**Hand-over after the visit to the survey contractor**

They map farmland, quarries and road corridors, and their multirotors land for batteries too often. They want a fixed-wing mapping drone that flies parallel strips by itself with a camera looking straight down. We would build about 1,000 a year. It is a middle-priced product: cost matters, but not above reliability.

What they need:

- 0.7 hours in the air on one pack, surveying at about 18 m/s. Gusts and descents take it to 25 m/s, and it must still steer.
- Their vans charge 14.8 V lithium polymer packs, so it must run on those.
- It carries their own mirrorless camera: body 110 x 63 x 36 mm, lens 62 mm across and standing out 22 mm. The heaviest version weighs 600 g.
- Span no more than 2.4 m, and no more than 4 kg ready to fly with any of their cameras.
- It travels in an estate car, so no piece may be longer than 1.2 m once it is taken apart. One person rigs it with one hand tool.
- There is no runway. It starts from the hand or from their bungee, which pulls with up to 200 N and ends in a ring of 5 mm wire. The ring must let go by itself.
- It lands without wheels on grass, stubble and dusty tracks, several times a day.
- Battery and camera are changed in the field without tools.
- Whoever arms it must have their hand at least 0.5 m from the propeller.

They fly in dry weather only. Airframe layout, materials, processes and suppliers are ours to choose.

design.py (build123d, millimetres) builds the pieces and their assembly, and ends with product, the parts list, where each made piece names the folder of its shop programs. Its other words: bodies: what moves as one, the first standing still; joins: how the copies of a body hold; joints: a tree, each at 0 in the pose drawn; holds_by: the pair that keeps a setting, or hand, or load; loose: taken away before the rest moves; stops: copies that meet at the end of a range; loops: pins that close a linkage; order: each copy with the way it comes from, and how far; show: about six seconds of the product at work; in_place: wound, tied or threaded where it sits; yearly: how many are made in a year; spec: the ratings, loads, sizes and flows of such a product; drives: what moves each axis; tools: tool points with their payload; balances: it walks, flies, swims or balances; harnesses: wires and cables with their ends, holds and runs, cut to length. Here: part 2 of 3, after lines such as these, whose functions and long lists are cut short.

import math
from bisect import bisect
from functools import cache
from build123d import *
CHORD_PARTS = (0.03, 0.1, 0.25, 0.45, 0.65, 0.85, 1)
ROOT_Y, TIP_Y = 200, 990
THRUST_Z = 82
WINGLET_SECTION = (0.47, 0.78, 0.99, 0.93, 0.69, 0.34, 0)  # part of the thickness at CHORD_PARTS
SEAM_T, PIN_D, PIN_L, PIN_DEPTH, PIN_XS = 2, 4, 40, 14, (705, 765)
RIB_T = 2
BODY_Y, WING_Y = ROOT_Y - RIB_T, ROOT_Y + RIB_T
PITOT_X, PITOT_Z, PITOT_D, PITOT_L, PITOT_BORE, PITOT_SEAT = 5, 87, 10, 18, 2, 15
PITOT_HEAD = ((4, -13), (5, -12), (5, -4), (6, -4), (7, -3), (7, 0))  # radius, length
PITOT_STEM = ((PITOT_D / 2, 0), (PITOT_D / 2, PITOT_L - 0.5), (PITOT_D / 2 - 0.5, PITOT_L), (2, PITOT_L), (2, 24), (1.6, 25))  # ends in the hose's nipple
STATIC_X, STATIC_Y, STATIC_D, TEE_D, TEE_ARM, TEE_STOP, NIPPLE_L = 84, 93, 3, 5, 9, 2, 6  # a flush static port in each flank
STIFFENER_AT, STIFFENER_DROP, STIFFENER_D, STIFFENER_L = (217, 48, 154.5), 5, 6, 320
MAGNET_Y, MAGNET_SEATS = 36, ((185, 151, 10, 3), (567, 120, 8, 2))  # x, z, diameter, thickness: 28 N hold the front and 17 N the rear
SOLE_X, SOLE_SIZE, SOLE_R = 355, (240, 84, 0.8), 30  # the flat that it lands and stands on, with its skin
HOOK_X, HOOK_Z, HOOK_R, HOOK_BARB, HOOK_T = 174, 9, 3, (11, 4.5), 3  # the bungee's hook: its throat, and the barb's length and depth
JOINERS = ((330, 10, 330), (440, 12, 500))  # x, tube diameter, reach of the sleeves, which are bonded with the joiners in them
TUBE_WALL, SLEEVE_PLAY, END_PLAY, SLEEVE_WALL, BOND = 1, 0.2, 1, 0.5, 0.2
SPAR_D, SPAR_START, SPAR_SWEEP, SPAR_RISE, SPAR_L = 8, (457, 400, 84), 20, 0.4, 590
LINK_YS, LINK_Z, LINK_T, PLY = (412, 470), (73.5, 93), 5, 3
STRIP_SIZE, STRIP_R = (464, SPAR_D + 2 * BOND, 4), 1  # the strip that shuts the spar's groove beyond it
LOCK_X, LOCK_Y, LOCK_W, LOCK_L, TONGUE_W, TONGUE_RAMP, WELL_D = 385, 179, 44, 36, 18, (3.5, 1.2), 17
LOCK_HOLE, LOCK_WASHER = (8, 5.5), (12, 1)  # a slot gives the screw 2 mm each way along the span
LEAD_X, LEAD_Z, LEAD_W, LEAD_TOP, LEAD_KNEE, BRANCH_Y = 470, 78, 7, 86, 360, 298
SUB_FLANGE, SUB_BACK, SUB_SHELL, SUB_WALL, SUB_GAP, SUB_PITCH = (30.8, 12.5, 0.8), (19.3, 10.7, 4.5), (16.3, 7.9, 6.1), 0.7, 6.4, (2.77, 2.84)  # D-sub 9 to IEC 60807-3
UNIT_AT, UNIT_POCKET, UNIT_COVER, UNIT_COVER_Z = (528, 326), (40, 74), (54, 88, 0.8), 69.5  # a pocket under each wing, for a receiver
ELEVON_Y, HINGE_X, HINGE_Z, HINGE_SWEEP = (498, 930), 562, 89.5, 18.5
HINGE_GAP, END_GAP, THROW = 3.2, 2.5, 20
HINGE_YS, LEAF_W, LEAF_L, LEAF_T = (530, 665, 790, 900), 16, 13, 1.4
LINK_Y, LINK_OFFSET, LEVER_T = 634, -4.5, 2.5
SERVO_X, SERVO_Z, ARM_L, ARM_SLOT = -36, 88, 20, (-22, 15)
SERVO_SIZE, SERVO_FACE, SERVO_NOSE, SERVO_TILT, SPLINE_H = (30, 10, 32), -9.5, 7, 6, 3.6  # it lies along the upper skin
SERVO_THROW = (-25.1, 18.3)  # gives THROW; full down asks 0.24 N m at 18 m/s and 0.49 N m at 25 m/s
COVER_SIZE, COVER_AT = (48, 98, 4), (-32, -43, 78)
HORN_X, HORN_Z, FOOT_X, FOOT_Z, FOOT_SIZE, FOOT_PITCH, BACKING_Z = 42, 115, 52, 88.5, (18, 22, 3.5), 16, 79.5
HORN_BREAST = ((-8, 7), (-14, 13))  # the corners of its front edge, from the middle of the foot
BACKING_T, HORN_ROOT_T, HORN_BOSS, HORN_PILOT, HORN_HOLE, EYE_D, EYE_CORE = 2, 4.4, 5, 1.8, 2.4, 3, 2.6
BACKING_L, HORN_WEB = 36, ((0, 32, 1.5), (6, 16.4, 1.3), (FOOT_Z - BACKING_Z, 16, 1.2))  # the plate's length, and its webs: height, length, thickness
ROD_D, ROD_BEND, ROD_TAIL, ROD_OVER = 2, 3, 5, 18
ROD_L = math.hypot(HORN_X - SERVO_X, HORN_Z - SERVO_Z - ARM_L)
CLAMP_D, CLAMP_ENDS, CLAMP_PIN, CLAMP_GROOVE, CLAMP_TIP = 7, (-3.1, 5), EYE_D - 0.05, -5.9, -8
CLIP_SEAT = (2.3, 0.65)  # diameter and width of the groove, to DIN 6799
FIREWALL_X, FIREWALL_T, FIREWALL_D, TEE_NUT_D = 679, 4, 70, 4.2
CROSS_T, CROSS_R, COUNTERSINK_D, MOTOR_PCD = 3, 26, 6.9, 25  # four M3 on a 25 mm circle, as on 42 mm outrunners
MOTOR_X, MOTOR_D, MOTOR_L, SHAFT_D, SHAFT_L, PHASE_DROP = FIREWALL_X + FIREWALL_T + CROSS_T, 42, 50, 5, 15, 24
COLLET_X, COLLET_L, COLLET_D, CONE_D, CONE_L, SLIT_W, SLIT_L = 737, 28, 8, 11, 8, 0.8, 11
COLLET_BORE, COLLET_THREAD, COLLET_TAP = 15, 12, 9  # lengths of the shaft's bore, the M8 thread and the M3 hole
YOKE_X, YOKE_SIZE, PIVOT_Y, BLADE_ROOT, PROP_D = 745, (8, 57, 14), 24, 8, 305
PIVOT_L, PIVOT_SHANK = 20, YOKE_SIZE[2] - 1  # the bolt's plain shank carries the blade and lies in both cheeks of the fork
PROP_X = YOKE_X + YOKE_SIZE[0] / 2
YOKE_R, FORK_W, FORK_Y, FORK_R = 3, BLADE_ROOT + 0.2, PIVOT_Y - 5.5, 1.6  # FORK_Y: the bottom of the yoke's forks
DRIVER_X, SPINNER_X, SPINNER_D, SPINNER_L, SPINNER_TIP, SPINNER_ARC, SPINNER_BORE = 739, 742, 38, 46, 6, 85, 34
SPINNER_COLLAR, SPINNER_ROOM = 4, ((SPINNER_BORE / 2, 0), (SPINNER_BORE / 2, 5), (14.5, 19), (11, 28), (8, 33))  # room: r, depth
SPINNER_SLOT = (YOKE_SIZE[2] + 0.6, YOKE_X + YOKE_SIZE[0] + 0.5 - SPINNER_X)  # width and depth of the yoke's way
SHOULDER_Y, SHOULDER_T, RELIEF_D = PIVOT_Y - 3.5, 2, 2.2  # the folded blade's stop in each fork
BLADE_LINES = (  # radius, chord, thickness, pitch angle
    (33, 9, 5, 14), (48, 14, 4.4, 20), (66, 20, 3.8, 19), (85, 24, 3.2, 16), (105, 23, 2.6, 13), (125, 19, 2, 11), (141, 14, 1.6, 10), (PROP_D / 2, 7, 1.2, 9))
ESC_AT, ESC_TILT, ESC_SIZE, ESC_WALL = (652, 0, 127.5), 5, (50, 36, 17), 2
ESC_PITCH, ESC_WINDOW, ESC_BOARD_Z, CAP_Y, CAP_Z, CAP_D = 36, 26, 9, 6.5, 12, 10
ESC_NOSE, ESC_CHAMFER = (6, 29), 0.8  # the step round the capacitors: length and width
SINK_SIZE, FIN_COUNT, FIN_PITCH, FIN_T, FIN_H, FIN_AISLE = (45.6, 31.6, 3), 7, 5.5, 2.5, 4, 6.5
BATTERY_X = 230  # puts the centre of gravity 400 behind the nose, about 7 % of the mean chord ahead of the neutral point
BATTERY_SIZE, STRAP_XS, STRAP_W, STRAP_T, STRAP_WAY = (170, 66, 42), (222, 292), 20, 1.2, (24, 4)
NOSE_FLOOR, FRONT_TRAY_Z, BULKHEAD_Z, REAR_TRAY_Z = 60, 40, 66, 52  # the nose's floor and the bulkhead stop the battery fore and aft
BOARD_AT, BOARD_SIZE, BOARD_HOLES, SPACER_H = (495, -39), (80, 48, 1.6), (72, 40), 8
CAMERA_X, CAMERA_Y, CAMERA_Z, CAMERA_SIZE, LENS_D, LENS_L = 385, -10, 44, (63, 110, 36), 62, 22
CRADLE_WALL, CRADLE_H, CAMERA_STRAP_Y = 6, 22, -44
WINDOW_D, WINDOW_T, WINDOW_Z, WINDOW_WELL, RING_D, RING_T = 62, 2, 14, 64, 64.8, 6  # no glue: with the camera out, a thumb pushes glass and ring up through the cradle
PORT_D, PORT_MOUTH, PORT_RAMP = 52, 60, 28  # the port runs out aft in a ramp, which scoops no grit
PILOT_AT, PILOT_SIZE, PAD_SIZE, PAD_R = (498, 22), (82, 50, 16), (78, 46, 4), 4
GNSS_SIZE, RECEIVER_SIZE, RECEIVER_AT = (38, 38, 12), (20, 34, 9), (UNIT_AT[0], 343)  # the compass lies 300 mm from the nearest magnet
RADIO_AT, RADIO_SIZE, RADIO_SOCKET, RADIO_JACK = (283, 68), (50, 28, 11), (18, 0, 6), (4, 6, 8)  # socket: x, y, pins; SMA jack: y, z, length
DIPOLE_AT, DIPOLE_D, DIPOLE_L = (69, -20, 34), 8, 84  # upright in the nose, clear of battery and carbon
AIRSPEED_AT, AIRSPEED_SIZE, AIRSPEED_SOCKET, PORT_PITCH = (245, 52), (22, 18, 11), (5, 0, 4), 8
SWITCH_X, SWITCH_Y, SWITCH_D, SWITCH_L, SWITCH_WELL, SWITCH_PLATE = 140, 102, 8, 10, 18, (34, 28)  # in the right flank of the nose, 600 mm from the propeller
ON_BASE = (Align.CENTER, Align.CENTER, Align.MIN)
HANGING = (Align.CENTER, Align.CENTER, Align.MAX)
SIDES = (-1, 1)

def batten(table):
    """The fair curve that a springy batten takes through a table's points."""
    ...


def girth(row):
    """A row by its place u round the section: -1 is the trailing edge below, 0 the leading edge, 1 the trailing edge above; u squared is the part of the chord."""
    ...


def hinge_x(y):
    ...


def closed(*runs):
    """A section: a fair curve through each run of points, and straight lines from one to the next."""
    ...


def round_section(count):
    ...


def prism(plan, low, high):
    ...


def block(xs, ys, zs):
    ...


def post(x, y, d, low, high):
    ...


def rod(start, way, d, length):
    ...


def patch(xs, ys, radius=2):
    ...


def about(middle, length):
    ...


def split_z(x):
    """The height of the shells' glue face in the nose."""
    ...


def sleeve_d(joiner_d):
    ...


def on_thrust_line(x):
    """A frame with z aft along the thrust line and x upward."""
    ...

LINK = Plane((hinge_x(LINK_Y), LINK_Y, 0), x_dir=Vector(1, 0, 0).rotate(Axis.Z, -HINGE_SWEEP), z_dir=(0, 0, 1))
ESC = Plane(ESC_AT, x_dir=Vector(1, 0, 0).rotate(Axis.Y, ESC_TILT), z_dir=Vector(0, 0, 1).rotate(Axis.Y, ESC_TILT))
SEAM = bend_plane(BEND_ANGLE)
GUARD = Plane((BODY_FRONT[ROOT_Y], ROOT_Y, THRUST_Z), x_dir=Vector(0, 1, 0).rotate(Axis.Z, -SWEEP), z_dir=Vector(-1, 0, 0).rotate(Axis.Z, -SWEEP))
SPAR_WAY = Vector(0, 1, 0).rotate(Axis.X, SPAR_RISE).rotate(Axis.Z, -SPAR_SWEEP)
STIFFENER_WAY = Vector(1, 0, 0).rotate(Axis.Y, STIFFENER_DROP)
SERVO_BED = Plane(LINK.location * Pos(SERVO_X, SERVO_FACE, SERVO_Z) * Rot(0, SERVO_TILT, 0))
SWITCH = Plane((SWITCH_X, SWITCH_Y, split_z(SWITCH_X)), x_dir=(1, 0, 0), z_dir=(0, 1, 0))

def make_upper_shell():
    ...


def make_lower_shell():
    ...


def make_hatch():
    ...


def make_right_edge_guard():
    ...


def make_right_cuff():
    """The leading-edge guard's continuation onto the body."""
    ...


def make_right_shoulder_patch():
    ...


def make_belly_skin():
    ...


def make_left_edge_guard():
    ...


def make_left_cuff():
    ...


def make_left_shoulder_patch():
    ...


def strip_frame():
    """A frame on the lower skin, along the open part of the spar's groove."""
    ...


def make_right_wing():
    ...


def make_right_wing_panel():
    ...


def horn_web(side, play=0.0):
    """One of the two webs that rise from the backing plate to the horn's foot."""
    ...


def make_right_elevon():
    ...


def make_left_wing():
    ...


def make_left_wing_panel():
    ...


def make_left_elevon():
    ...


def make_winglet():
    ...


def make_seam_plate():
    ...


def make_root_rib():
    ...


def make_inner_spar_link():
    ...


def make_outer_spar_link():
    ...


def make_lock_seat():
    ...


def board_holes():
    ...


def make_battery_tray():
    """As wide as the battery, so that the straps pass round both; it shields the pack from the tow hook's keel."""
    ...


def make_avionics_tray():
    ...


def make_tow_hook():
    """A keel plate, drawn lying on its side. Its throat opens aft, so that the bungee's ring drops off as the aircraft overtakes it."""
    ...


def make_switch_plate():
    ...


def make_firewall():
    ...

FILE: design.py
def make_motor_cross():
    with BuildPart() as part:
        with BuildSketch() as outline:
            Circle(18)
            for turn in (45, -45):
                SlotCenterToCenter(2 * CROSS_R, 10, rotation=turn)
            fillet([v for v in outline.vertices() if abs(math.hypot(v.X, v.Y) - 18) < 0.01 and abs(v.Y) > 1], 2)
            Circle(5, mode=Mode.SUBTRACT)
            with PolarLocations(CROSS_R, 4, 45):
                Circle(3.4 / 2, mode=Mode.SUBTRACT)
        extrude(amount=CROSS_T)
        with Locations(Plane.YX):
            with PolarLocations(MOTOR_PCD / 2, 4, 45):
                CounterSinkHole(3.4 / 2, COUNTERSINK_D / 2, counter_sink_angle=90)
    return part.part


def make_controller_plate():
    with BuildPart() as part:
        with BuildSketch():
            RectangleRounded(*ESC_SIZE[:2], 2)
            RectangleRounded(ESC_WINDOW - 2, ESC_WINDOW, 3, mode=Mode.SUBTRACT)
            with GridLocations(ESC_PITCH, 0, 2, 1):
                Circle(TEE_NUT_D / 2, mode=Mode.SUBTRACT)
        extrude(amount=FIREWALL_T)
    return part.part


def pad(length, width, thick, radius):
    with BuildPart() as part:
        with BuildSketch():
            RectangleRounded(length, width, radius)
        extrude(amount=thick)
    return part.part


def make_servo_cover():
    return pad(*COVER_SIZE, PAD_R)


def make_receiver_cover():
    return pad(*UNIT_COVER, PAD_R)


def make_spar_strip():
    return pad(*STRIP_SIZE, STRIP_R)


def make_window_ring():
    """A soft ring, squeezed into the well, that holds the glass on its ledge and keeps dust and knocks from the lens."""
    return tube(RING_D, PORT_D, RING_T)


def make_damping_pad():
    return pad(*PAD_SIZE, PAD_R)


def make_power_board():
    with BuildPart() as part:
        add(pad(*BOARD_SIZE, 2))
        with GridLocations(*BOARD_HOLES, 2, 2):
            Hole(3.2 / 2)
    return part.part


# ======================================================================== Small mouldings
def cradle_blank():
    with BuildPart() as part:
        with BuildSketch(Plane((0, CAMERA_Y, -CRADLE_WALL))):
            RectangleRounded(CAMERA_SIZE[0] + 2 * CRADLE_WALL, CAMERA_SIZE[1] + 2 * CRADLE_WALL, 8)
        extrude(amount=CRADLE_H, taper=-1)
    return part.part


def make_camera_cradle():
    with BuildPart() as part:
        add(cradle_blank())
        with BuildSketch(Plane((0, CAMERA_Y, 0))):
            RectangleRounded(CAMERA_SIZE[0], CAMERA_SIZE[1], 4)
        extrude(amount=CRADLE_H, taper=-1, mode=Mode.SUBTRACT)
        Cone(WINDOW_WELL / 2 + 0.5, WINDOW_WELL / 2 + 0.7, CRADLE_WALL, align=HANGING, mode=Mode.SUBTRACT)
        with Locations([(side * (CAMERA_SIZE[0] / 2 + CRADLE_WALL), CAMERA_STRAP_Y, 0) for side in SIDES]):
            Box(2 * CRADLE_WALL, STRAP_W + 2, 2 * CRADLE_H, mode=Mode.SUBTRACT)
    return part.part


def make_wing_lock():
    """A tab bonded into the wing behind its root rib; its tongue carries a captive nut into the body."""
    neck = WING_Y - LOCK_Y
    with BuildPart() as part:
        with BuildSketch():
            with Locations((neck + LOCK_L / 2, 0)):
                RectangleRounded(LOCK_L, LOCK_W, 3)
                with GridLocations(0, 22, 1, 2):
                    Circle(6, mode=Mode.SUBTRACT)  # the glue keys through
            with Locations((neck / 2, 0)):
                SlotCenterToCenter(neck, TONGUE_W)
        extrude(amount=PLY)
        with BuildSketch(Plane.XZ):
            Polygon((-TONGUE_W / 2, 0), (TONGUE_RAMP[0] - TONGUE_W / 2, 0), (-TONGUE_W / 2, TONGUE_RAMP[1]), align=None)  # leads it onto its seat
        extrude(amount=TONGUE_W, both=True, mode=Mode.SUBTRACT)
        with Locations((0, 0, PLY)):
            Cone(6.3, 6.1, 3, align=ON_BASE)
        with BuildSketch(Plane.XY.offset(PLY)):
            RegularPolygon((7 + BOND) / 2, 6, major_radius=False)  # ISO 10511 M4
        extrude(amount=3, mode=Mode.SUBTRACT)
        Hole(4.5 / 2)
    return part.part


def horn_moulding():
    """Drawn lying on its side: x aft from the middle of the foot, y up."""
    length, width, thick = FOOT_SIZE
    eye = (HORN_X - FOOT_X, HORN_Z - FOOT_Z)
    with BuildPart() as part:
        with BuildSketch():
            Polygon((-length / 2 + 1, 1), (length / 2 - 2, 1), (eye[0] + 3.4, eye[1] + 1.5), (eye[0] - 3.8, eye[1] - 1), *HORN_BREAST[::-1], align=None)
            with Locations(eye):
                Circle(4)
                Circle(EYE_CORE / 2, mode=Mode.SUBTRACT)
            with Locations((-7.5, 15)):
                SlotOverall(10, 4.5, rotation=111, mode=Mode.SUBTRACT)
        extrude(amount=HORN_ROOT_T, both=True)
        with BuildSketch(Plane.YZ):  # thicker toward the foot, against knocks from the side
            flank = (1, HORN_ROOT_T / 2), (eye[1] - 5, LEVER_T / 2), (eye[1] + 5, LEVER_T / 2)
            Polygon(*[(y, -z) for y, z in flank], *flank[::-1], align=None)
        extrude(amount=length, both=True, mode=Mode.INTERSECT)
        with BuildSketch():
            Rectangle(length, thick, align=(Align.CENTER, Align.MIN))
        extrude(amount=width / 2, both=True, taper=0.6)
    return part.part


def make_horn():
    with BuildPart() as part:
        add(horn_moulding())
        add([rod((0, -1, side * FOOT_PITCH / 2), (0, 1, 0), HORN_HOLE, FOOT_SIZE[2] + 2) for side in SIDES], mode=Mode.SUBTRACT)
        with Locations((HORN_X - FOOT_X, HORN_Z - FOOT_Z)):
            Hole(EYE_D / 2)
    return part.part


def make_horn_plate():
    """Its bosses reach through the elevon to the horn's foot, so that the screws clamp no foam; its webs spread the horn's tilting over its length."""
    high = FOOT_Z - BACKING_Z + BACKING_T
    with BuildPart() as part:
        add(pad(BACKING_L, FOOT_SIZE[1], BACKING_T, 2))
        add([horn_web(side) for side in SIDES])
        fillet([edge for root in part.faces().filter_by(Plane.XY).sort_by(Axis.Z)[1].inner_wires() for edge in root.edges()], BACKING_T / 4)
        with GridLocations(0, FOOT_PITCH, 1, 2):
            Cone(HORN_BOSS / 2 + 0.15, HORN_BOSS / 2, high, align=ON_BASE)
            Cone(HORN_PILOT / 2 - 0.1, HORN_PILOT / 2, high, align=ON_BASE, mode=Mode.SUBTRACT)
    return part.part


def case_plan(inset, radius):
    length, width, _ = ESC_SIZE
    with BuildSketch() as plan:
        RectangleRounded(length - 2 * inset, width - 2 * inset, radius)
        add(patch((inset - length / 2 - ESC_NOSE[0], 0), about(0, ESC_NOSE[1] - 2 * inset), radius))
    return plan.sketch


def case_blank():
    with BuildPart() as part:
        with BuildSketch(Plane.XY.offset(ESC_SIZE[2])):
            add(case_plan(0, 2.5))
        extrude(amount=-ESC_SIZE[2], taper=1)
        chamfer(part.edges().group_by(Axis.Z)[-1], ESC_CHAMFER)
    return part.part


def make_controller_case():
    length, _, high = ESC_SIZE
    with BuildPart() as part:
        add(case_blank())
        with BuildSketch(Plane.XY.offset(high)):
            add(case_plan(ESC_WALL - 0.1, 0.8))
        extrude(amount=ESC_WALL - high, taper=1, mode=Mode.SUBTRACT)
        fillet(part.edges().filter_by_position(Axis.Z, ESC_WALL - 0.1, ESC_WALL + 0.1), 0.5)
        with BuildSketch():
            RectangleRounded(ESC_WINDOW, ESC_WINDOW, 3)
        extrude(amount=ESC_WALL, mode=Mode.SUBTRACT)
        with GridLocations(ESC_PITCH, 0, 2, 1):
            Cone(3.2, 3, ESC_BOARD_Z, align=ON_BASE)
            Cone(1.6, 1.7, ESC_BOARD_Z, align=ON_BASE, mode=Mode.SUBTRACT)
        with BuildSketch(Plane.YZ.offset(-length / 2 - ESC_NOSE[0] - 1)) as notch:  # the capacitors stand out in the air
            half, low = CAP_Y + CAP_D / 2 + 0.3, CAP_Z - CAP_D / 2 - 0.3
            Polygon((-half, low), (half, low), (half + 0.6, high + 1), (-half - 0.6, high + 1), align=None)
            fillet(notch.vertices().group_by(Axis.Y)[0], CAP_D / 2)
        extrude(amount=ESC_WALL + 1.5, mode=Mode.SUBTRACT)
    return part.part


# ======================================================================== Machined and bent pieces
def sink_section():
    """Corners of the heat sink's extruded profile."""
    length, _, base = SINK_SIZE
    fins = [(k - (FIN_COUNT - 1) / 2) * FIN_PITCH for k in reversed(range(FIN_COUNT))]
    teeth = [(x + side * half, z) for x in fins for side, half, z in ((1, FIN_T / 2, base), (1, FIN_T / 2 - 0.2, base + FIN_H), (-1, FIN_T / 2 - 0.2, base + FIN_H), (-1, FIN_T / 2, base))]
    return [(-length / 2, 0), (length / 2, 0), (length / 2, base), *teeth, (-length / 2, base)]


def make_heat_sink():
    with BuildPart() as part:
        with BuildSketch(Plane.XZ):
            Polygon(*sink_section(), align=None)
        extrude(amount=SINK_SIZE[1] / 2, both=True)
        with Locations((0, 0, SINK_SIZE[2])):
            Box(SINK_SIZE[0], FIN_AISLE, FIN_H, align=ON_BASE, mode=Mode.SUBTRACT)
        with GridLocations(ESC_PITCH, 0, 2, 1):
            Hole(3.2 / 2)
    return part.part


def turned(*corners):
    """A round piece about z, from the corners (radius, z) of its half section."""
    with BuildPart() as part:
        with BuildSketch(Plane.XZ):
            Polygon(*corners, align=None)
        revolve(axis=Axis.Z)
    return part.part


def make_pitot_head():
    return turned((PITOT_BORE / 2, PITOT_HEAD[0][1]), *PITOT_HEAD, *PITOT_STEM, (PITOT_BORE / 2, PITOT_STEM[-1][1]))


def cone_r(x):
    """The radius of the collet's cone at x."""
    return CONE_D / 2 - (CONE_D - COLLET_D) / 2 * (x - COLLET_X) / CONE_L


def make_collet():
    with BuildPart() as part:
        add(turned((SHAFT_D / 2 + 0.3, 0), (CONE_D / 2, 0), (COLLET_D / 2, CONE_L), (COLLET_D / 2, COLLET_L - 0.8), (COLLET_D / 2 - 0.8, COLLET_L),
                   (1.5, COLLET_L), (1.5, COLLET_L - COLLET_TAP + 1), (1.25, COLLET_L - COLLET_TAP + 1), (1.25, COLLET_L - COLLET_TAP), (0, COLLET_L - COLLET_TAP),
                   (0, COLLET_BORE), (SHAFT_D / 2, COLLET_BORE), (SHAFT_D / 2, 0.3)))
        Box(CONE_D, SLIT_W, SLIT_L, align=ON_BASE, mode=Mode.SUBTRACT)
    return part.part


def make_prop_driver():
    """The spinner's back plate; the nut draws the collet into its cone."""
    rim, face = SPINNER_X - DRIVER_X, YOKE_X - DRIVER_X
    spigot = SPINNER_BORE / 2 - 0.05
    return turned((cone_r(DRIVER_X), 0), (SPINNER_D / 2, 0), (SPINNER_D / 2, rim), (spigot, rim), (spigot, face - 0.5), (spigot - 0.5, face),
                  (cone_r(YOKE_X - 1), face), (cone_r(YOKE_X - 1), face - 1))


def make_yoke():
    thick, length, width = YOKE_SIZE
    with BuildPart() as part:
        Box(width, length, thick, align=ON_BASE)
        fillet(part.edges().filter_by(Axis.X), YOKE_R)
        with BuildSketch():
            with GridLocations(0, 2 * FORK_Y + 20, 1, 2):
                RectangleRounded(FORK_W, 20, FORK_R)
        extrude(amount=thick - SHOULDER_T, mode=Mode.SUBTRACT)
        with BuildSketch():
            with GridLocations(0, 2 * SHOULDER_Y + 20, 1, 2):
                Rectangle(FORK_W, 20)
            with GridLocations(FORK_W - RELIEF_D, 2 * SHOULDER_Y, 2, 2):
                Circle(RELIEF_D / 2)  # the blade's corners lie free
        extrude(amount=thick, mode=Mode.SUBTRACT)
        with Locations(Plane.YX):
            CounterSinkHole((COLLET_D + 0.1) / 2, COLLET_D / 2 + 0.5, counter_sink_angle=90)
        add([rod((-width, side * PIVOT_Y, thick / 2), (1, 0, 0), 3.1, 2 * width) for side in SIDES], mode=Mode.SUBTRACT)
    return part.part


def make_spinner():
    with BuildPart() as part:
        with BuildSketch(Plane.XZ):
            with BuildLine():
                shoulder, tip = (SPINNER_D / 2, SPINNER_COLLAR), (SPINNER_TIP / 2, SPINNER_L)
                RadiusArc(shoulder, tip, -SPINNER_ARC)
                Polyline(tip, (1.6, SPINNER_L), (1.6, SPINNER_ROOM[-1][1]), *SPINNER_ROOM[::-1], (SPINNER_D / 2, 0), shoulder)
            make_face()
        revolve(axis=Axis.Z)
        Box(SPINNER_SLOT[0], SPINNER_D + 2, SPINNER_SLOT[1], align=ON_BASE, mode=Mode.SUBTRACT)
    return part.part


def make_rod_clamp():
    """Swivels in the horn; its set screw grips the pushrod, and sets the elevon's neutral."""
    pin, groove, flank = CLAMP_PIN / 2, CLIP_SEAT[0] / 2, CLAMP_GROOVE - CLIP_SEAT[1]
    with BuildPart() as part:
        add(turned((0, CLAMP_TIP), (pin - 0.3, CLAMP_TIP), (pin, CLAMP_TIP + 0.3), (pin, flank), (groove, flank), (groove, CLAMP_GROOVE), (pin, CLAMP_GROOVE),
                   (pin, CLAMP_ENDS[0]), (CLAMP_D / 2, CLAMP_ENDS[0]), (CLAMP_D / 2, CLAMP_ENDS[1]), (1.5, CLAMP_ENDS[1]), (1.5, 0), (1.25, 0), (1.25, -0.9), (0, -0.9)))
        add(rod((-CLAMP_D, 0, 0), (1, 0, 0), ROD_D + 0.1, 2 * CLAMP_D), mode=Mode.SUBTRACT)
    return part.part


def make_pushrod():
    """The Z-bend's cross leg lies on x = 0."""
    start = (-ROD_BEND - ROD_TAIL, 0, LINK_OFFSET - ROD_BEND)
    with BuildPart() as part:
        with BuildLine():
            FilletPolyline(start, (0, 0, start[2]), (0, 0, 0), (round(ROD_L) + ROD_OVER, 0, 0), radius=ROD_BEND)
        with BuildSketch(Plane(start, z_dir=(1, 0, 0))):
            Circle(ROD_D / 2)
        sweep()
    return part.part


# ======================================================================== Bought units
def tube(outer, inner, length):
    return turned((inner / 2, 0), (outer / 2, 0), (outer / 2, length), (inner / 2, length))


def joiner(d, length):
    r = d / 2
    return turned((r - TUBE_WALL, 0), (r - 0.5, 0), (r, 1), (r, length - 1), (r - 0.5, length), (r - TUBE_WALL, length))


def screw(d, length, head_d, head_h, key, crown=0.2):
    with BuildPart() as part:
        add(turned((0, -length), (d / 2, -length), (d / 2, 0), (head_d / 2, 0), (head_d / 2, head_h - crown), (head_d / 2 - crown, head_h), (0, head_h)))
        with BuildSketch(Plane.XY.offset(head_h)):
            RegularPolygon(key / 2, 6, major_radius=False)
        extrude(amount=-0.6 * head_h, mode=Mode.SUBTRACT)
    return part.part


def nut(d, flats, high):
    with BuildPart() as part:
        with BuildSketch():
            RegularPolygon(flats / 2, 6, major_radius=False)
            Circle(d / 2, mode=Mode.SUBTRACT)
        extrude(amount=high)
    return part.part


def make_motor_stator():
    with BuildPart() as part:
        add(turned((2.55, 0), (MOTOR_D / 2 - 2, 0), (MOTOR_D / 2, 3), (MOTOR_D / 2, 7), (7, 7), (7, 43.9), (2.55, 43.9)))
        with Locations((0, 0, 11)):
            with PolarLocations(11.5, 12):
                Box(12, 3, 29, align=ON_BASE)  # twelve wound teeth
        with Locations((1 - PHASE_DROP, 0, 0)):
            Box(8, 14, 6, align=ON_BASE)  # the leads' grommet
        with PolarLocations(MOTOR_PCD / 2, 4, 45):
            Cylinder(1.5, 6.5, align=ON_BASE, mode=Mode.SUBTRACT)
    return part.part


def make_motor_rotor():
    r, shaft = MOTOR_D / 2, SHAFT_D / 2
    with BuildPart() as part:
        add(turned((0, -2), (4, -2), (4, -0.1), (shaft, -0.1), (shaft, 44), (18, 44), (18, 7.6), (r, 7.6), (r, MOTOR_L - 2), (r - 2, MOTOR_L),
                   (shaft, MOTOR_L), (shaft, MOTOR_L + SHAFT_L - 0.4), (shaft - 0.4, MOTOR_L + SHAFT_L), (0, MOTOR_L + SHAFT_L)))
        with Locations((0, 0, 41.5)):
            with PolarLocations(r - 2, 18, 10):
                Box(8, 4, 5, align=ON_BASE, mode=Mode.SUBTRACT)  # fan slots
    return part.part


def make_blade():
    """The pivot is z; the blade points along y, and x is aft."""
    with BuildPart() as part:
        sections = []
        for radius, chord, thick, pitch in BLADE_LINES:
            half = [thick * share / 2 + 0.3 * part for share, part in zip(WINGLET_SECTION, CHORD_PARTS)]
            across = batten(girth((0, [0.6 * h for h in half], [-1.4 * h for h in half])))
            sections.append(closed([Vector(across(u), radius - PIVOT_Y, chord * (0.45 - u * u)).rotate(Axis.Y, -pitch) for u in round_section(17)]))
        add(Solid.make_loft(sections))
        with BuildPart():
            with BuildSketch():
                Circle(3.8)
                Polygon((-3.5, 0), (3.5, 0), (2.6, 11), (-4.4, 11), align=None)
            extrude(amount=BLADE_ROOT / 2, both=True)
            Box(3.8, PIVOT_Y - FORK_Y - 0.2, BLADE_ROOT - 2 * FORK_R, align=(Align.MAX, Align.MAX, Align.CENTER))  # the heel stops it folding forward
        Hole(3.1 / 2)
    return part.part


def servo_spline():
    with BuildSketch() as teeth:  # 25 teeth on 6 mm
        Polygon(*[tuple(Vector(3 - 0.3 * (k % 2), 0).rotate(Axis.Z, 7.2 * k))[:2] for k in range(50)], align=None)
    return teeth.sketch


def make_servo():
    length, thick, high = SERVO_SIZE
    with BuildPart() as part:
        with Locations((length / 2 - SERVO_NOSE, 0, -high)):
            add(pad(length, thick, high, 1))
        with Locations((length / 2 - SERVO_NOSE, 0, -7)):
            add(pad(length + 9, thick, 2, 1))
            with GridLocations(length + 5, 0, 2, 1):
                Cylinder(1, 2, align=ON_BASE, mode=Mode.SUBTRACT)
        add(turned((0, -6.1), (4.05, -6.1), (4.05, -3.9), (2.55, -3.9), (2.55, 0), (0, 0)), mode=Mode.SUBTRACT)
    return part.part


def make_servo_output():
    with BuildPart() as part:
        add(turned((0, -6), (4, -6), (4, -4), (2.5, -4), (2.5, 0.4), (0, 0.4)))
        add(prism(servo_spline(), 0.4, SPLINE_H))
        add(post(0, 0, 2.5, -2, SPLINE_H), mode=Mode.SUBTRACT)
    return part.part


ARM_FACE = LINK_OFFSET + LEVER_T / 2 - SERVO_FACE  # the arm's outer face, from the servo's


def make_servo_arm():
    with BuildPart() as part:
        with BuildSketch(Plane.XY.offset(ARM_FACE - LEVER_T)):
            Polygon((0, -4.4), (ARM_L, -3.4), (ARM_L, 3.4), (0, 4.4), align=None)
            with Locations((ARM_L, 0)):
                Circle(3.4)
                Circle((ROD_D + 0.05) / 2, mode=Mode.SUBTRACT)
        extrude(amount=LEVER_T)
        chamfer([edge for edge in part.edges().filter_by(GeomType.CIRCLE) if edge.radius < ROD_D], 0.85)
        add(post(0, 0, 9.6, 0.6, ARM_FACE))
        add(prism(servo_spline(), 0, SPLINE_H), mode=Mode.SUBTRACT)
        Hole(2.7 / 2)
    return part.part


def make_hinge_leaf():
    """The wing's half of a pinned hinge, with the pin along z."""
    with BuildPart() as part:
        Box(LEAF_L, LEAF_T, LEAF_W, align=(Align.MAX, Align.CENTER, Align.CENTER))
        Cylinder(1.4, LEAF_W)
        Box(3.2, 3.2, LEAF_W / 2 + 0.2, mode=Mode.SUBTRACT)
        Cylinder(0.5, LEAF_W)
    return part.part


def make_hinge_flap():
    with BuildPart() as part:
        Box(LEAF_L, LEAF_T, LEAF_W, align=(Align.MIN, Align.CENTER, Align.CENTER))
        with Locations([(0, 0, side * LEAF_W / 2) for side in SIDES]):
            Box(3.2, 3.2, LEAF_W / 2, mode=Mode.SUBTRACT)
        Cylinder(1.4, LEAF_W / 2)
        Hole(0.55)
    return part.part


def make_speed_controller():
    """The bare board, with its transistors under a thermal pad and two capacitors at its front."""
    top = ESC_SIZE[2] - SINK_SIZE[2]
    with BuildPart() as part:
        with Locations((0, 0, ESC_BOARD_Z)):
            add(pad(45, 31, 1.6, 1))
            Box(28, 28, top - ESC_BOARD_Z, align=ON_BASE)
            with GridLocations(ESC_PITCH, 0, 2, 1):
                Cylinder(3, top - ESC_BOARD_Z, align=ON_BASE)
        for side in SIDES:
            with Locations(Plane((-23.2, side * CAP_Y, CAP_Z), z_dir=(-1, 0, 0))):
                add(turned((0, 0), (CAP_D / 2, 0), (CAP_D / 2, 13), (CAP_D / 2 - 1, 14), (0, 14)))
            add(block((-24, -21), (side * CAP_Y - 2, side * CAP_Y + 2), (ESC_BOARD_Z + 1, CAP_Z)))
        with GridLocations(ESC_PITCH, 0, 2, 1):
            Hole(3.2 / 2)
    return part.part


def strap(width, high):
    """A closed loop round a bundle that wide (x) and high (y)."""
    with BuildPart() as part:
        with BuildSketch():
            RectangleRounded(width + 2 * STRAP_T, high + 2 * STRAP_T, STRAP_T + 0.3)
            Rectangle(width, high, mode=Mode.SUBTRACT)
        extrude(amount=STRAP_W / 2, both=True)
    return part.part


def make_battery():
    with BuildPart() as part:
        Box(*BATTERY_SIZE, align=ON_BASE)
        fillet(part.edges(), 3)
    return part.part


CAMERA_PORT = (0, CAMERA_Y + CAMERA_SIZE[1] / 2, 26)


def make_camera():
    with BuildPart() as part:
        with Locations((0, CAMERA_Y, 0)):
            add(pad(*CAMERA_SIZE, 5))
        add(turned((0, 3 - LENS_L), (20, 3 - LENS_L), (24, -LENS_L), (LENS_D / 2 - 1, -LENS_L), (LENS_D / 2, 1 - LENS_L), (LENS_D / 2, 0), (0, 0)))
        with Locations((0, 4, CAMERA_SIZE[2])):
            Box(44, 68, 1, mode=Mode.SUBTRACT)  # screen
        with Locations(CAMERA_PORT):
            Box(7.5, 12, 2.5, mode=Mode.SUBTRACT)  # micro USB socket for the trigger
    return part.part


PILOT_SOCKETS = {"power": (14, -15, 6), "camera": (-32, -15, 4), "airspeed": (-32, 0, 4), "radio": (-32, 15, 6),
                 "gnss": (30, 15, 6), "switch": (-16, 15, 3), "receiver": (32, -15, 3)}  # JST GH in its top: x, y, pins
PILOT_RAIL = {"supply": -16, "left": -6, "throttle": 4, "right": 16}  # three-pin headers at 2.54 mm in its rear face: y


def module(size, sockets):
    """A cased unit with JST GH sockets in its top."""
    with BuildPart() as part:
        add(pad(*size, 3))
        chamfer(part.edges().group_by(Axis.Z)[-1], 0.8)
        for x, y, pins in sockets:
            with Locations((x, y, size[2])):
                Box(4.6, 1.25 * pins + 1.7, 3.2, align=HANGING, mode=Mode.SUBTRACT)
    return part.part


def make_autopilot():
    with BuildPart() as part:
        add(module(PILOT_SIZE, PILOT_SOCKETS.values()))
        with Locations([(PILOT_SIZE[0] / 2, y, PILOT_SIZE[2] / 2) for y in PILOT_RAIL.values()]):
            Box(12.4, 3, 8, mode=Mode.SUBTRACT)
    return part.part


def make_airspeed_sensor():
    with BuildPart() as part:
        add(module(AIRSPEED_SIZE, [AIRSPEED_SOCKET]))
        add([rod((-AIRSPEED_SIZE[0] / 2, side * PORT_PITCH / 2, 6), (-1, 0, 0), STATIC_D, NIPPLE_L) for side in SIDES])  # static and ram ports
    return part.part


def make_static_tee():
    """Joins the static tubes of both flanks, so that sideslip cancels."""
    with BuildPart() as part:
        add(rod((0, -TEE_ARM, 0), (0, 1, 0), TEE_D, 2 * TEE_ARM))
        add(rod((0, 0, 0), (1, 0, 0), STATIC_D, TEE_ARM))
        add([rod((0, side * TEE_STOP, 0), (0, side, 0), STATIC_D + 0.1, TEE_ARM) for side in SIDES], mode=Mode.SUBTRACT)
        add([rod((0, -TEE_ARM, 0), (0, 1, 0), PITOT_BORE, 2 * TEE_ARM), rod((0, 0, 0), (1, 0, 0), 1.6, TEE_ARM)], mode=Mode.SUBTRACT)
    return part.part


def make_telemetry_radio():
    y, z, length = RADIO_JACK
    with BuildPart() as part:
        add(module(RADIO_SIZE, [RADIO_SOCKET]))
        add(rod((-RADIO_SIZE[0] / 2, y, z), (-1, 0, 0), 6.35, length))  # SMA, 1/4-36
    return part.part


def wing_unit(size, pins):
    """A cased receiver that hangs under z = 0, with a JST GH socket in its inboard face."""
    with BuildPart() as part:
        with Locations((0, 0, -size[2])):
            add(module(size, []))
        with Locations((0, -size[1] / 2, -size[2] / 2)):
            Box(1.25 * pins + 1.7, 6.4, 4.6, mode=Mode.SUBTRACT)
    return part.part


def sub_shell(grow):
    """The D of a nine-pin shell, with its long side toward +y."""
    width, high = SUB_SHELL[0] + 2 * grow, SUB_SHELL[1] + 2 * grow
    with BuildSketch() as outline:
        Trapezoid(width + 0.8, high, 80, rotation=180)
        fillet(outline.vertices(), 2.5 + grow)
    return outline.sketch


SUB_PINS = [((k - 2) * SUB_PITCH[0], SUB_PITCH[1] / 2) for k in range(5)] + [((k - 1.5) * SUB_PITCH[0], -SUB_PITCH[1] / 2) for k in range(4)]


def sub_body():
    """Flange and insulator, behind z = 0."""
    with BuildPart() as part:
        with Locations((0, 0, -SUB_FLANGE[2])):
            add(pad(*SUB_FLANGE, 1))
            with Locations((0, 0, -SUB_BACK[2])):
                add(pad(*SUB_BACK, 2.5))
        with GridLocations(25, 0, 2, 1):
            Hole(3.1 / 2)
    return part.part


def make_root_socket():
    with BuildPart() as part:
        add([sub_body(), prism(sub_shell(0), 0, SUB_SHELL[2])])
        chamfer(part.edges().group_by(Axis.Z)[-1], 0.6)
        add([post(x, y, 1.1, 0.5, SUB_SHELL[2]) for x, y in SUB_PINS], mode=Mode.SUBTRACT)
    return part.part


def make_root_plug():
    """The joiners lead it onto the body's socket as the wing slides home; both are bonded with the wing in place."""
    with BuildPart() as part:
        add([sub_body(), prism(sub_shell(SUB_WALL), 0, SUB_SHELL[2] - 0.2)])
        add(prism(sub_shell(0.25), 0, SUB_SHELL[2]), mode=Mode.SUBTRACT)
        add([post(x, y, 1, 0, SUB_SHELL[2] - 0.8) for x, y in SUB_PINS])
    return part.part


def make_lock_screw():
    with BuildPart() as part:
        add(screw(4, 14, 7, 4, 3))
        Cylinder(LOCK_WASHER[0] / 2, LOCK_WASHER[1], align=HANGING)
    return part.part


# ======================================================================== Places
def spot(point, side=1, frame=Plane.XY):
    """A point of a frame, on that side of the aircraft."""
    p = frame.from_local_coords(Vector(point))
    return [round(p.X, 4), round(side * p.Y, 4), round(p.Z, 4)]


def way(vector, side=1, frame=Plane.XY):
    v = (frame.from_local_coords(Vector(vector)) - frame.origin).normalized()
    return [v.X, side * v.Y, v.Z]


def at(point, side=1, frame=Plane.XY, x=(1, 0, 0), z=(0, 0, 1)):
    return Location(Plane(spot(point, side, frame), x_dir=way(x, side, frame), z_dir=way(z, side, frame)))


def aft(x):
    return on_thrust_line(x).location

UP, DOWN, AFT, FORE, OUT, IN = (0, 0, 1), (0, 0, -1), (1, 0, 0), (-1, 0, 0), (0, 1, 0), (0, -1, 0)
HANDS = {-1: "Left", 1: "Right"}
WING_UNITS = {-1: "Radio receiver-1", 1: "Satellite receiver-1"}
ARM_EYE, HORN_EYE = Vector(SERVO_X, 0, SERVO_Z + ARM_L), Vector(HORN_X, 0, HORN_Z)
ROD_WAY = (HORN_EYE - ARM_EYE).normalized()
FRONT_DECK, REAR_DECK = FRONT_TRAY_Z + PLY, REAR_TRAY_Z + PLY
BOARD_Z, PILOT_Z = REAR_DECK + SPACER_H, REAR_DECK + PAD_SIZE[2]
(FRONT_X, FRONT_D, FRONT_REACH), (MAIN_X, MAIN_D, MAIN_REACH) = JOINERS
QUARTERS = [Rot(0, 0, 45 + 90 * k) for k in range(4)]
TEE_NUTS = [aft(FIREWALL_X) * turn * Pos(CROSS_R, 0) for turn in QUARTERS] + [at((s * ESC_PITCH / 2, 0, -FIREWALL_T), frame=ESC) for s in SIDES]
FRONT_MAGNETS, REAR_MAGNETS = ([at((x, s * MAGNET_Y, z - sunk)) for sunk in (thick, 0) for s in SIDES] for x, z, _, thick in MAGNET_SEATS)

if __name__ == "__main__":
    winglet, seam_plate, root_rib, lock_seat, wing_lock = make_winglet(), make_seam_plate(), make_root_rib(), make_lock_seat(), make_wing_lock()
    inner_link, outer_link, servo_cover = make_inner_spar_link(), make_outer_spar_link(), make_servo_cover()
    horn, horn_plate, pushrod, rod_clamp = make_horn(), make_horn_plate(), make_pushrod(), make_rod_clamp()
    servo, servo_output, servo_arm, hinge_leaf, hinge_flap, blade = make_servo(), make_servo_output(), make_servo_arm(), make_hinge_leaf(), make_hinge_flap(), make_blade()
    front_sleeve, main_sleeve = (tube(sleeve_d(d), d + SLEEVE_PLAY, reach - ROOT_Y) for _, d, reach in JOINERS)
    spar, stiffener, winglet_pin = tube(SPAR_D, SPAR_D - 2 * TUBE_WALL, SPAR_L), tube(STIFFENER_D, STIFFENER_D - 2 * TUBE_WALL, STIFFENER_L), post(0, 0, PIN_D, 0, PIN_L)
    magnet, rear_magnet = (post(0, 0, d, 0, thick) for _, _, d, thick in MAGNET_SEATS)
    lock_screw, root_socket, root_plug, receiver_cover, spar_strip = make_lock_screw(), make_root_socket(), make_root_plug(), make_receiver_cover(), make_spar_strip()
    static_tube = tube(STATIC_D, PITOT_BORE, STATIC_Y - TEE_STOP)
    tee_nut = turned((1.5, -0.8), (4.8, -0.8), (4.8, 0), (TEE_NUT_D / 2, 0), (TEE_NUT_D / 2, 3.6), (1.5, 3.6))
    sunk_screw = turned((0, -8), (1.5, -8), (1.5, -1.86), (3.36, 0), (0, 0))
    cross_screw, pivot_screw, board_screw = screw(3, 8, 5.5, 3, 2.5), screw(3, PIVOT_L, 5.5, 3, 2.5), screw(3, 8, 5.7, 1.65, 2, 1.3)
    arm_screw, horn_screw, sink_screw = screw(2.5, 6, 4.5, 2.5, 2), screw(2.2, 13, 4.2, 1.8, 1.3, 0.7), screw(3, 22, 5.7, 1.65, 2, 1.3)
    lock_nut, pivot_nut, board_nut, set_screw, clip = nut(4, 7, 5), nut(3, 5.5, 4), nut(3, 5.5, 2.4), post(0, 0, 3, -4, 0), tube(6, 2.3, 0.6)
    spacer = nut(3, 5.5, SPACER_H) + post(0, 0, 3, -6, 1)
    battery_strap = strap(BATTERY_SIZE[1] + 0.4, BATTERY_SIZE[2] + PLY)
    assembly = Compound(children=[
        Location() * make_lower_shell(),  # Lower shell-1
        Location() * make_upper_shell(),  # Upper shell-1
        Location() * make_hatch(),  # Hatch-1
        at((SOLE_X, 0, 0)) * make_belly_skin(),  # Belly skin-1
        Location() * make_left_cuff(),  # Left cuff-1
        Location() * make_right_cuff(),  # Right cuff-1
        Location() * make_left_shoulder_patch(),  # Left shoulder patch-1
        Location() * make_right_shoulder_patch(),  # Right shoulder patch-1
        *[place * magnet for place in FRONT_MAGNETS],  # Magnet
        *[place * rear_magnet for place in REAR_MAGNETS],  # Rear magnet
        *[at(STIFFENER_AT, s, x=OUT, z=STIFFENER_WAY) * stiffener for s in SIDES],  # Hatch stiffener
        at((0, HOOK_T / 2, 0), z=IN) * make_tow_hook(),  # Tow hook-1
        at((STATIC_X, 0, split_z(STATIC_X))) * make_static_tee(),  # Static tee-1
        *[at((STATIC_X, TEE_STOP, split_z(STATIC_X)), s, z=OUT) * static_tube for s in SIDES],  # Static tube
        *[at((LEAD_X, BODY_Y, LEAD_Z), s, x=(-s, 0, 0), z=OUT) * root_socket for s in SIDES],  # Root socket
        *[at((0, s * (ROOT_Y + k * RIB_T / 2) + RIB_T / 2, 0), z=IN) * root_rib for k in SIDES for s in SIDES],  # Root rib
        at((PITOT_X, 0, PITOT_Z), x=UP, z=AFT) * make_pitot_head(),  # Pitot head-1
        at((FRONT_X, -ROOT_Y, THRUST_Z), z=OUT) * tube(sleeve_d(FRONT_D), FRONT_D + SLEEVE_PLAY, 2 * ROOT_Y),  # Front body sleeve-1
        at((MAIN_X, -ROOT_Y, THRUST_Z), z=OUT) * tube(sleeve_d(MAIN_D), MAIN_D + SLEEVE_PLAY, 2 * ROOT_Y),  # Main body sleeve-1
        at((FRONT_X, END_PLAY / 2 - FRONT_REACH, THRUST_Z), z=OUT) * joiner(FRONT_D, 2 * FRONT_REACH - END_PLAY),  # Front joiner-1
        at((MAIN_X, END_PLAY / 2 - MAIN_REACH, THRUST_Z), z=OUT) * joiner(MAIN_D, 2 * MAIN_REACH - END_PLAY),  # Main joiner-1
        *[at((LOCK_X, LOCK_Y, THRUST_Z - 2 * PLY), s, x=OUT) * lock_seat for s in SIDES],  # Lock seat
        *[at((LOCK_X, LOCK_Y, THRUST_Z - 2 * PLY - LOCK_WASHER[1]), s, z=DOWN) * lock_screw for s in SIDES],  # Lock screw

        Location() * make_left_wing(),  # Left wing-1
        Location() * make_right_wing(),  # Right wing-1
        Location() * make_left_wing_panel(),  # Left wing panel-1
        Location() * make_right_wing_panel(),  # Right wing panel-1
        at((0, 0, 0), -1, GUARD) * make_left_edge_guard(),  # Left edge guard-1
        at((0, 0, 0), 1, GUARD) * make_right_edge_guard(),  # Right edge guard-1
        *[at((0, SEAM_T, 0), s, SEAM, z=(0, 0, s)) * winglet for s in SIDES],  # Winglet
        *[at((0, 0, 0), s, SEAM, z=OUT) * seam_plate for s in SIDES],  # Seam plate
        *[at((x, -PIN_DEPTH, 0), s, SEAM, z=OUT) * winglet_pin for s in SIDES for x in PIN_XS],  # Winglet pin
        *[at((FRONT_X, ROOT_Y, THRUST_Z), s, z=OUT) * front_sleeve for s in SIDES],  # Front wing sleeve
        *[at((MAIN_X, ROOT_Y, THRUST_Z), s, z=OUT) * main_sleeve for s in SIDES],  # Main wing sleeve
        *[at(SPAR_START, s, x=SPAR_WAY.cross(Vector(UP)), z=SPAR_WAY) * spar for s in SIDES],  # Outer spar
        *[at((0, s * LINK_YS[0] + LINK_T / 2, 0), z=IN) * inner_link for s in SIDES],  # Inner spar link
        *[at((0, s * LINK_YS[1] + LINK_T / 2, 0), z=IN) * outer_link for s in SIDES],  # Outer spar link
        *[at((LOCK_X, LOCK_Y, THRUST_Z - PLY), s, x=OUT) * wing_lock for s in SIDES],  # Wing lock
        *[at((LOCK_X, LOCK_Y, THRUST_Z), s, x=OUT) * lock_nut for s in SIDES],  # Lock nut
        *[at((0, 0, 0), s, strip_frame()) * spar_strip for s in SIDES],  # Spar strip
        *[at((LEAD_X, BODY_Y + SUB_GAP, LEAD_Z), s, x=(s, 0, 0), z=IN) * root_plug for s in SIDES],  # Root plug
        at((*RECEIVER_AT, THRUST_Z), -1, x=FORE) * wing_unit(RECEIVER_SIZE, 3),  # Radio receiver-1
        at((*RECEIVER_AT, THRUST_Z)) * wing_unit(GNSS_SIZE, 6),  # Satellite receiver-1
        *[at((*UNIT_AT, UNIT_COVER_Z), s, z=DOWN) * receiver_cover for s in SIDES],  # Receiver cover

        Location() * make_left_elevon(),  # Left elevon-1
        Location() * make_right_elevon(),  # Right elevon-1
        *[at((hinge_x(y), y, HINGE_Z), s, x=LINK.x_dir, z=LINK.y_dir) * hinge_leaf for s in SIDES for y in HINGE_YS],  # Hinge leaf
        *[at((hinge_x(y), y, HINGE_Z), s, x=LINK.x_dir, z=LINK.y_dir) * hinge_flap for s in SIDES for y in HINGE_YS],  # Hinge flap
        *[at((0, 0, 0), s, SERVO_BED, z=OUT) * servo for s in SIDES],  # Servo
        *[at((SERVO_X, SERVO_FACE, SERVO_Z), s, LINK, UP, OUT) * servo_output for s in SIDES],  # Servo output
        *[at((SERVO_X, SERVO_FACE, SERVO_Z), s, LINK, UP, OUT) * servo_arm for s in SIDES],  # Servo arm
        *[at((SERVO_X, SERVO_FACE + ARM_FACE, SERVO_Z), s, LINK, z=OUT) * arm_screw for s in SIDES],  # Arm screw
        *[at(COVER_AT, s, LINK, z=DOWN) * servo_cover for s in SIDES],  # Servo cover
        *[at(ARM_EYE, s, LINK, ROD_WAY, OUT) * pushrod for s in SIDES],  # Pushrod
        *[at(HORN_EYE, s, LINK, ROD_WAY, OUT) * rod_clamp for s in SIDES],  # Rod clamp
        *[at((HORN_X, ROD_D / 2 + 4, HORN_Z), s, LINK, z=OUT) * set_screw for s in SIDES],  # Set screw
        *[at((HORN_X, CLAMP_GROOVE - 0.62, HORN_Z), s, LINK, z=OUT) * clip for s in SIDES],  # Clamp clip
        *[at((FOOT_X, LINK_OFFSET, FOOT_Z), s, LINK, z=(0, -s, 0)) * horn for s in SIDES],  # Horn
        *[at((FOOT_X, LINK_OFFSET, BACKING_Z - BACKING_T), s, LINK) * horn_plate for s in SIDES],  # Horn plate
        *[at((FOOT_X, LINK_OFFSET + k * FOOT_PITCH / 2, FOOT_Z + FOOT_SIZE[2]), s, LINK) * horn_screw for s in SIDES for k in SIDES],  # Horn screw

        aft(FIREWALL_X) * make_firewall(),  # Firewall-1
        *[place * tee_nut for place in TEE_NUTS],  # Tee nut
        aft(MOTOR_X - CROSS_T) * make_motor_cross(),  # Motor cross-1
        *[aft(MOTOR_X) * turn * Pos(CROSS_R, 0) * cross_screw for turn in QUARTERS],  # Cross screw
        *[aft(MOTOR_X - CROSS_T + 0.09) * turn * Pos(MOTOR_PCD / 2, 0) * Rot(180, 0, 0) * sunk_screw for turn in QUARTERS],  # Motor screw
        aft(MOTOR_X) * make_motor_stator(),  # Motor stator-1
        aft(MOTOR_X) * make_motor_rotor(),  # Motor rotor-1
        aft(COLLET_X) * make_collet(),  # Collet-1
        aft(DRIVER_X) * make_prop_driver(),  # Prop driver-1
        aft(YOKE_X) * make_yoke(),  # Yoke-1
        aft(YOKE_X + YOKE_SIZE[0]) * tube(16, 8.4, 1.6),  # Prop washer-1
        aft(YOKE_X + YOKE_SIZE[0] + 1.6) * nut(8, 13, 6.8),  # Prop nut-1
        *[at((PROP_X, s * PIVOT_Y, THRUST_Z), z=(0, 0, s)) * blade for s in SIDES],  # Blade
        *[at((PROP_X, s * PIVOT_Y, THRUST_Z - s * YOKE_SIZE[2] / 2), z=(0, 0, -s)) * pivot_screw for s in SIDES],  # Pivot screw
        *[at((PROP_X, s * PIVOT_Y, THRUST_Z + s * YOKE_SIZE[2] / 2), z=(0, 0, s)) * pivot_nut for s in SIDES],  # Pivot nut
        aft(SPINNER_X) * make_spinner(),  # Spinner-1
        aft(SPINNER_X + SPINNER_L) * screw(3, 30, 5.7, 1.65, 2, 1.3),  # Spinner screw-1

        at((0, 0, -FIREWALL_T), frame=ESC) * make_controller_plate(),  # Controller plate-1
        ESC.location * make_controller_case(),  # Controller case-1
        ESC.location * make_speed_controller(),  # Speed controller-1
        at((0, 0, ESC_SIZE[2] - SINK_SIZE[2]), frame=ESC) * make_heat_sink(),  # Heat sink-1
        *[at((s * ESC_PITCH / 2, 0, ESC_SIZE[2]), frame=ESC) * sink_screw for s in SIDES],  # Sink screw

        at((0, 0, FRONT_TRAY_Z)) * make_battery_tray(),  # Battery tray-1
        at((BATTERY_X, 0, FRONT_DECK)) * make_battery(),  # Battery-1
        *[at((x, 0, FRONT_TRAY_Z + (BATTERY_SIZE[2] + PLY) / 2), x=OUT, z=AFT) * battery_strap for x in STRAP_XS],  # Battery strap
        *[at((x, y, REAR_DECK)) * spacer for x, y in board_holes()],  # Spacer
        *[at((x, y, REAR_TRAY_Z), z=DOWN) * board_nut for x, y in board_holes()],  # Spacer nut
        at((*BOARD_AT, BOARD_Z), x=FORE) * make_power_board(),  # Power board-1
        *[at((x, y, BOARD_Z + BOARD_SIZE[2])) * board_screw for x, y in board_holes()],  # Board screw
        at((*RADIO_AT, FRONT_TRAY_Z)) * make_telemetry_radio(),  # Telemetry radio-1
        at(DIPOLE_AT) * post(0, 0, DIPOLE_D, 0, DIPOLE_L),  # Telemetry aerial-1
        at((*AIRSPEED_AT, FRONT_TRAY_Z)) * make_airspeed_sensor(),  # Airspeed sensor-1
        at((CAMERA_X, 0, WINDOW_Z)) * post(0, 0, WINDOW_D, 0, WINDOW_T),  # Lens window-1
        at((CAMERA_X, 0, WINDOW_Z + WINDOW_T)) * make_window_ring(),  # Window ring-1
        at((CAMERA_X, 0, CAMERA_Z)) * make_camera_cradle(),  # Camera cradle-1
        at((CAMERA_X, 0, CAMERA_Z)) * make_camera(),  # Camera-1
        at((CAMERA_X, CAMERA_STRAP_Y, CAMERA_Z + (CAMERA_SIZE[2] - CRADLE_WALL) / 2), z=OUT) * strap(CAMERA_SIZE[0] + 0.4, CAMERA_SIZE[2] + CRADLE_WALL),  # Camera strap-1
        at((0, 0, REAR_TRAY_Z)) * make_avionics_tray(),  # Avionics tray-1
        at((*PILOT_AT, REAR_DECK)) * make_damping_pad(),  # Damping pad-1
        at((*PILOT_AT, PILOT_Z)) * make_autopilot(),  # Autopilot-1
        SWITCH.offset(-PLY).location * make_switch_plate(),  # Switch plate-1
        SWITCH.location * turned((0, -SWITCH_L), (SWITCH_D / 2, -SWITCH_L), (SWITCH_D / 2, 0), (5, 0), (5, 3), (3, 3), (3, 6), (0, 6)),  # Safety switch-1
    ])


# ======================================================================== The product
def copies(name, count, first=1):
    return [f"{name}-{k}" for k in range(first, first + count)]


def own(side, *names):
    """That side's copy of each of these pieces."""
    return [f"{name}-{1 if side < 0 else 2}" for name in names]


def several(side, name, count):
    return copies(name, count, 1 if side < 0 else count + 1)


def made(material, finish, *names, **more):
    return {name: {"folder": name.lower().replace(" ", "_"), "material": material, "finish": finish, **more} for name in names}


def handed(*names):
    return [f"{hand} {name}" for name in names for hand in HANDS.values()]


def bought(name, material, finish, grams, **more):
    return {"bought": name, "material": material, "finish": finish, "grams": grams, **more}


def carbon(outer, inner, length):
    grams = round(math.pi / 4 * (outer ** 2 - inner ** 2) * length * 0.00155, 1)
    return bought(f"carbon fibre tube {outer:g} x {inner:g} x {length}" if inner else f"carbon fibre rod {outer} x {length}", "carbon fibre", "#1c1c1e plastic", grams)


def thread(male, d, pitch, start, end):
    return {"male": male, "d": d, "pitch": pitch, "from": list(start), "to": list(end)}


def put(names, source, travel, **more):
    return {"put": names if isinstance(names, list) else [names], "from": list(source), "travel": travel, **more}


def group(name, first, *others):
    return {"group": name, "steps": [{"put": first if isinstance(first, list) else [first]}, *others]}


def wing_joins(side):
    hand = HANDS[side]
    wing, elevon, (body_rib, seat, lock, nut_, plate, winglet_, main, front, spar_) = f"{hand} wing-1", f"{hand} elevon-1", own(
        side, "Root rib", "Lock seat", "Wing lock", "Lock nut", "Seam plate", "Winglet", "Main wing sleeve", "Front wing sleeve", "Outer spar")
    wing_rib, links, pins = f"Root rib-{3 if side < 0 else 4}", own(side, "Inner spar link", "Outer spar link"), several(side, "Winglet pin", 2)
    glued = [(wing, other) for other in (f"{hand} wing panel-1", f"{hand} edge guard-1", wing_rib, lock, plate, main, front, spar_, *links, *pins,
                                         *several(side, "Hinge leaf", 4))]
    glued += [(wing, other) for other in (*own(side, "Servo", "Servo cover", "Receiver cover"), WING_UNITS[side])]  # hot melt and tape, which peel off to change a unit
    glued += [(wing, other) for other in own(side, "Spar strip", "Root plug")] + [(f"{hand} wing panel-1", other) for other in (main, front, lock, wing_rib)]
    glued += [(wing_rib, *own(side, "Root plug")), (body_rib, *own(side, "Root socket")), ("Lower shell-1", *own(side, "Root socket"))]
    glued += [(link, other) for link in links for other in (main, spar_)] + [(wing_rib, main), (wing_rib, front)]
    glued += [(winglet_, other) for other in (plate, *pins)] + [(elevon, other) for other in (*several(side, "Hinge flap", 4), *own(side, "Horn", "Horn plate"))]
    glued += [(body_rib, other) for other in ("Lower shell-1", "Upper shell-1", "Front body sleeve-1", "Main body sleeve-1")]
    glued += [(nut_, lock), ("Lower shell-1", seat), ("Lower shell-1", f"{hand} cuff-1"), ("Upper shell-1", f"{hand} cuff-1"), ("Upper shell-1", f"{hand} shoulder patch-1")]
    return [[*pair, "glue"] for pair in glued]


def wing_order(side):
    hand = HANDS[side]
    out, along_hinge, along_rod, along_span = way(OUT, side), way(OUT, side, LINK), way(ROD_WAY, side, LINK), way(OUT, side, SEAM)
    hook = {"at": spot(ARM_EYE - ROD_WAY * ROD_BEND + Vector(0, LINK_OFFSET, 0), side, LINK), "axis": way(ROD_WAY.cross(Vector(OUT)), side, LINK), "angle": side * 90}
    return [
        group(f"{hand} spars", own(side, "Main wing sleeve"), put(own(side, "Inner spar link"), out, 100), put(own(side, "Outer spar link"), out, 30),
              put(own(side, "Outer spar"), way(SPAR_WAY, side), 110)),
        group(f"{hand} servo", own(side, "Servo", "Servo output"), put(own(side, "Servo arm"), along_hinge, 10), put(own(side, "Arm screw"), along_hinge, 12)),
        group(f"{hand} lock", own(side, "Wing lock"), put(own(side, "Lock nut"), UP, 8)),
        group(f"{hand} wing", f"{hand} wing-1",
              put(f"@{hand} spars", DOWN, 50), put(own(side, "Front wing sleeve"), DOWN, 50), put(f"@{hand} lock", DOWN, 50), put(f"@{hand} servo", DOWN, 60),
              put(own(side, "Root plug"), DOWN, 40), put(WING_UNITS[side], DOWN, 40), put(f"Root rib-{3 if side < 0 else 4}", way(IN, side), 45),
              put(f"{hand} wing panel-1", DOWN, 40), put(own(side, "Spar strip"), DOWN, 25), put(own(side, "Servo cover", "Receiver cover"), DOWN, 25),
              put(f"{hand} edge guard-1", FORE, 70),
              *[put([leaf, flap], AFT, 30) for leaf, flap in zip(several(side, "Hinge leaf", 4), several(side, "Hinge flap", 4))],
              put(f"{hand} elevon-1", AFT, 140),
              put(own(side, "Pushrod"), along_hinge, 15, turn=hook), put(own(side, "Rod clamp"), along_rod, 30),
              put(own(side, "Horn"), way(IN, side, LINK), 8), put(own(side, "Horn plate"), DOWN, 15), put(several(side, "Horn screw", 2), UP, 15),
              put(own(side, "Clamp clip"), way(FORE, side, LINK), 10), put(own(side, "Set screw"), along_hinge, 10),
              put(several(side, "Winglet pin", 2), along_span, 25), put(own(side, "Seam plate"), along_span, 35), put(own(side, "Winglet"), along_span, 35)),
        put(f"@{hand} wing", out, MAIN_REACH - ROOT_Y + 40), put(own(side, "Lock screw"), DOWN, 40)]


def elevon_joints(side):
    hand, axis = HANDS[side].lower(), way((0, side, 0), side, LINK)  # positive: trailing edge down
    hinge = lambda name, on, point, span: {"name": f"{hand} {name}", "type": "hinge", "on": on, "moves": f"{hand} {name}", "at": spot(point, side, LINK), "axis": axis, "range": span}
    return [hinge("elevon", "airframe", (0, 0, HINGE_Z), [-THROW, THROW]),
            hinge("servo", "airframe", (SERVO_X, SERVO_FACE, SERVO_Z), list(SERVO_THROW)),
            hinge("pushrod", f"{hand} servo", ARM_EYE + Vector(0, LINK_OFFSET, 0), [-10, 16])]


# Rails
#   VBAT       14.8 V from the battery, 12 A in cruise, 25 A in a climb, 36 A at most. The pack's own protection guards it; its XT60 plug is the hard disconnect.
#   VESC       VBAT behind the shunt, by the controller feed to the 80 A speed controller, and from there by three phase leads to the motor.
#              The controller limits its current to 45 A and cuts a stalled motor, well before the pack's protection trips, so that the aircraft glides on.
#   +5V        behind a 3 A fuse and the first converter: autopilot, and through it satellite receiver, radios, airspeed sensor and safety switch.
#   +6V_SERVO  behind a 3 A fuse of its own and the second converter: the autopilot's servo rail, and by root loom, wing loom and servo lead each servo, 1.4 A at stall.
# The safety switch frees the autopilot's outputs; without throttle pulses the speed controller stops and brakes the motor.
# At launch the autopilot starts the motor only when the aircraft has left the hand or the bungee.
def socket_end(copy, base, size, socket):
    x, y, pins = socket
    return {"on": copy, "by": f"JST GH {pins}", "at": [base[0] + x, base[1] + y, base[2] + size[2]], "out": UP, "row": OUT}


def pilot_end(name):
    if name in PILOT_SOCKETS:
        return socket_end("Autopilot-1", (*PILOT_AT, PILOT_Z), PILOT_SIZE, PILOT_SOCKETS[name]) | {"keyed": f"flag marked {name}"}
    return {"on": "Autopilot-1", "by": "Dupont 3", "at": [PILOT_AT[0] + PILOT_SIZE[0] / 2, PILOT_AT[1] + PILOT_RAIL[name], PILOT_Z + PILOT_SIZE[2] / 2],
            "out": AFT, "row": DOWN, "keyed": f"flag marked {name}"}


def controller_end(by, x, y, pitch):
    return {"on": "Speed controller-1", "by": by, "at": spot((x, y, ESC_BOARD_Z), frame=ESC), "out": way(DOWN, frame=ESC), "row": OUT, "pitch": pitch}
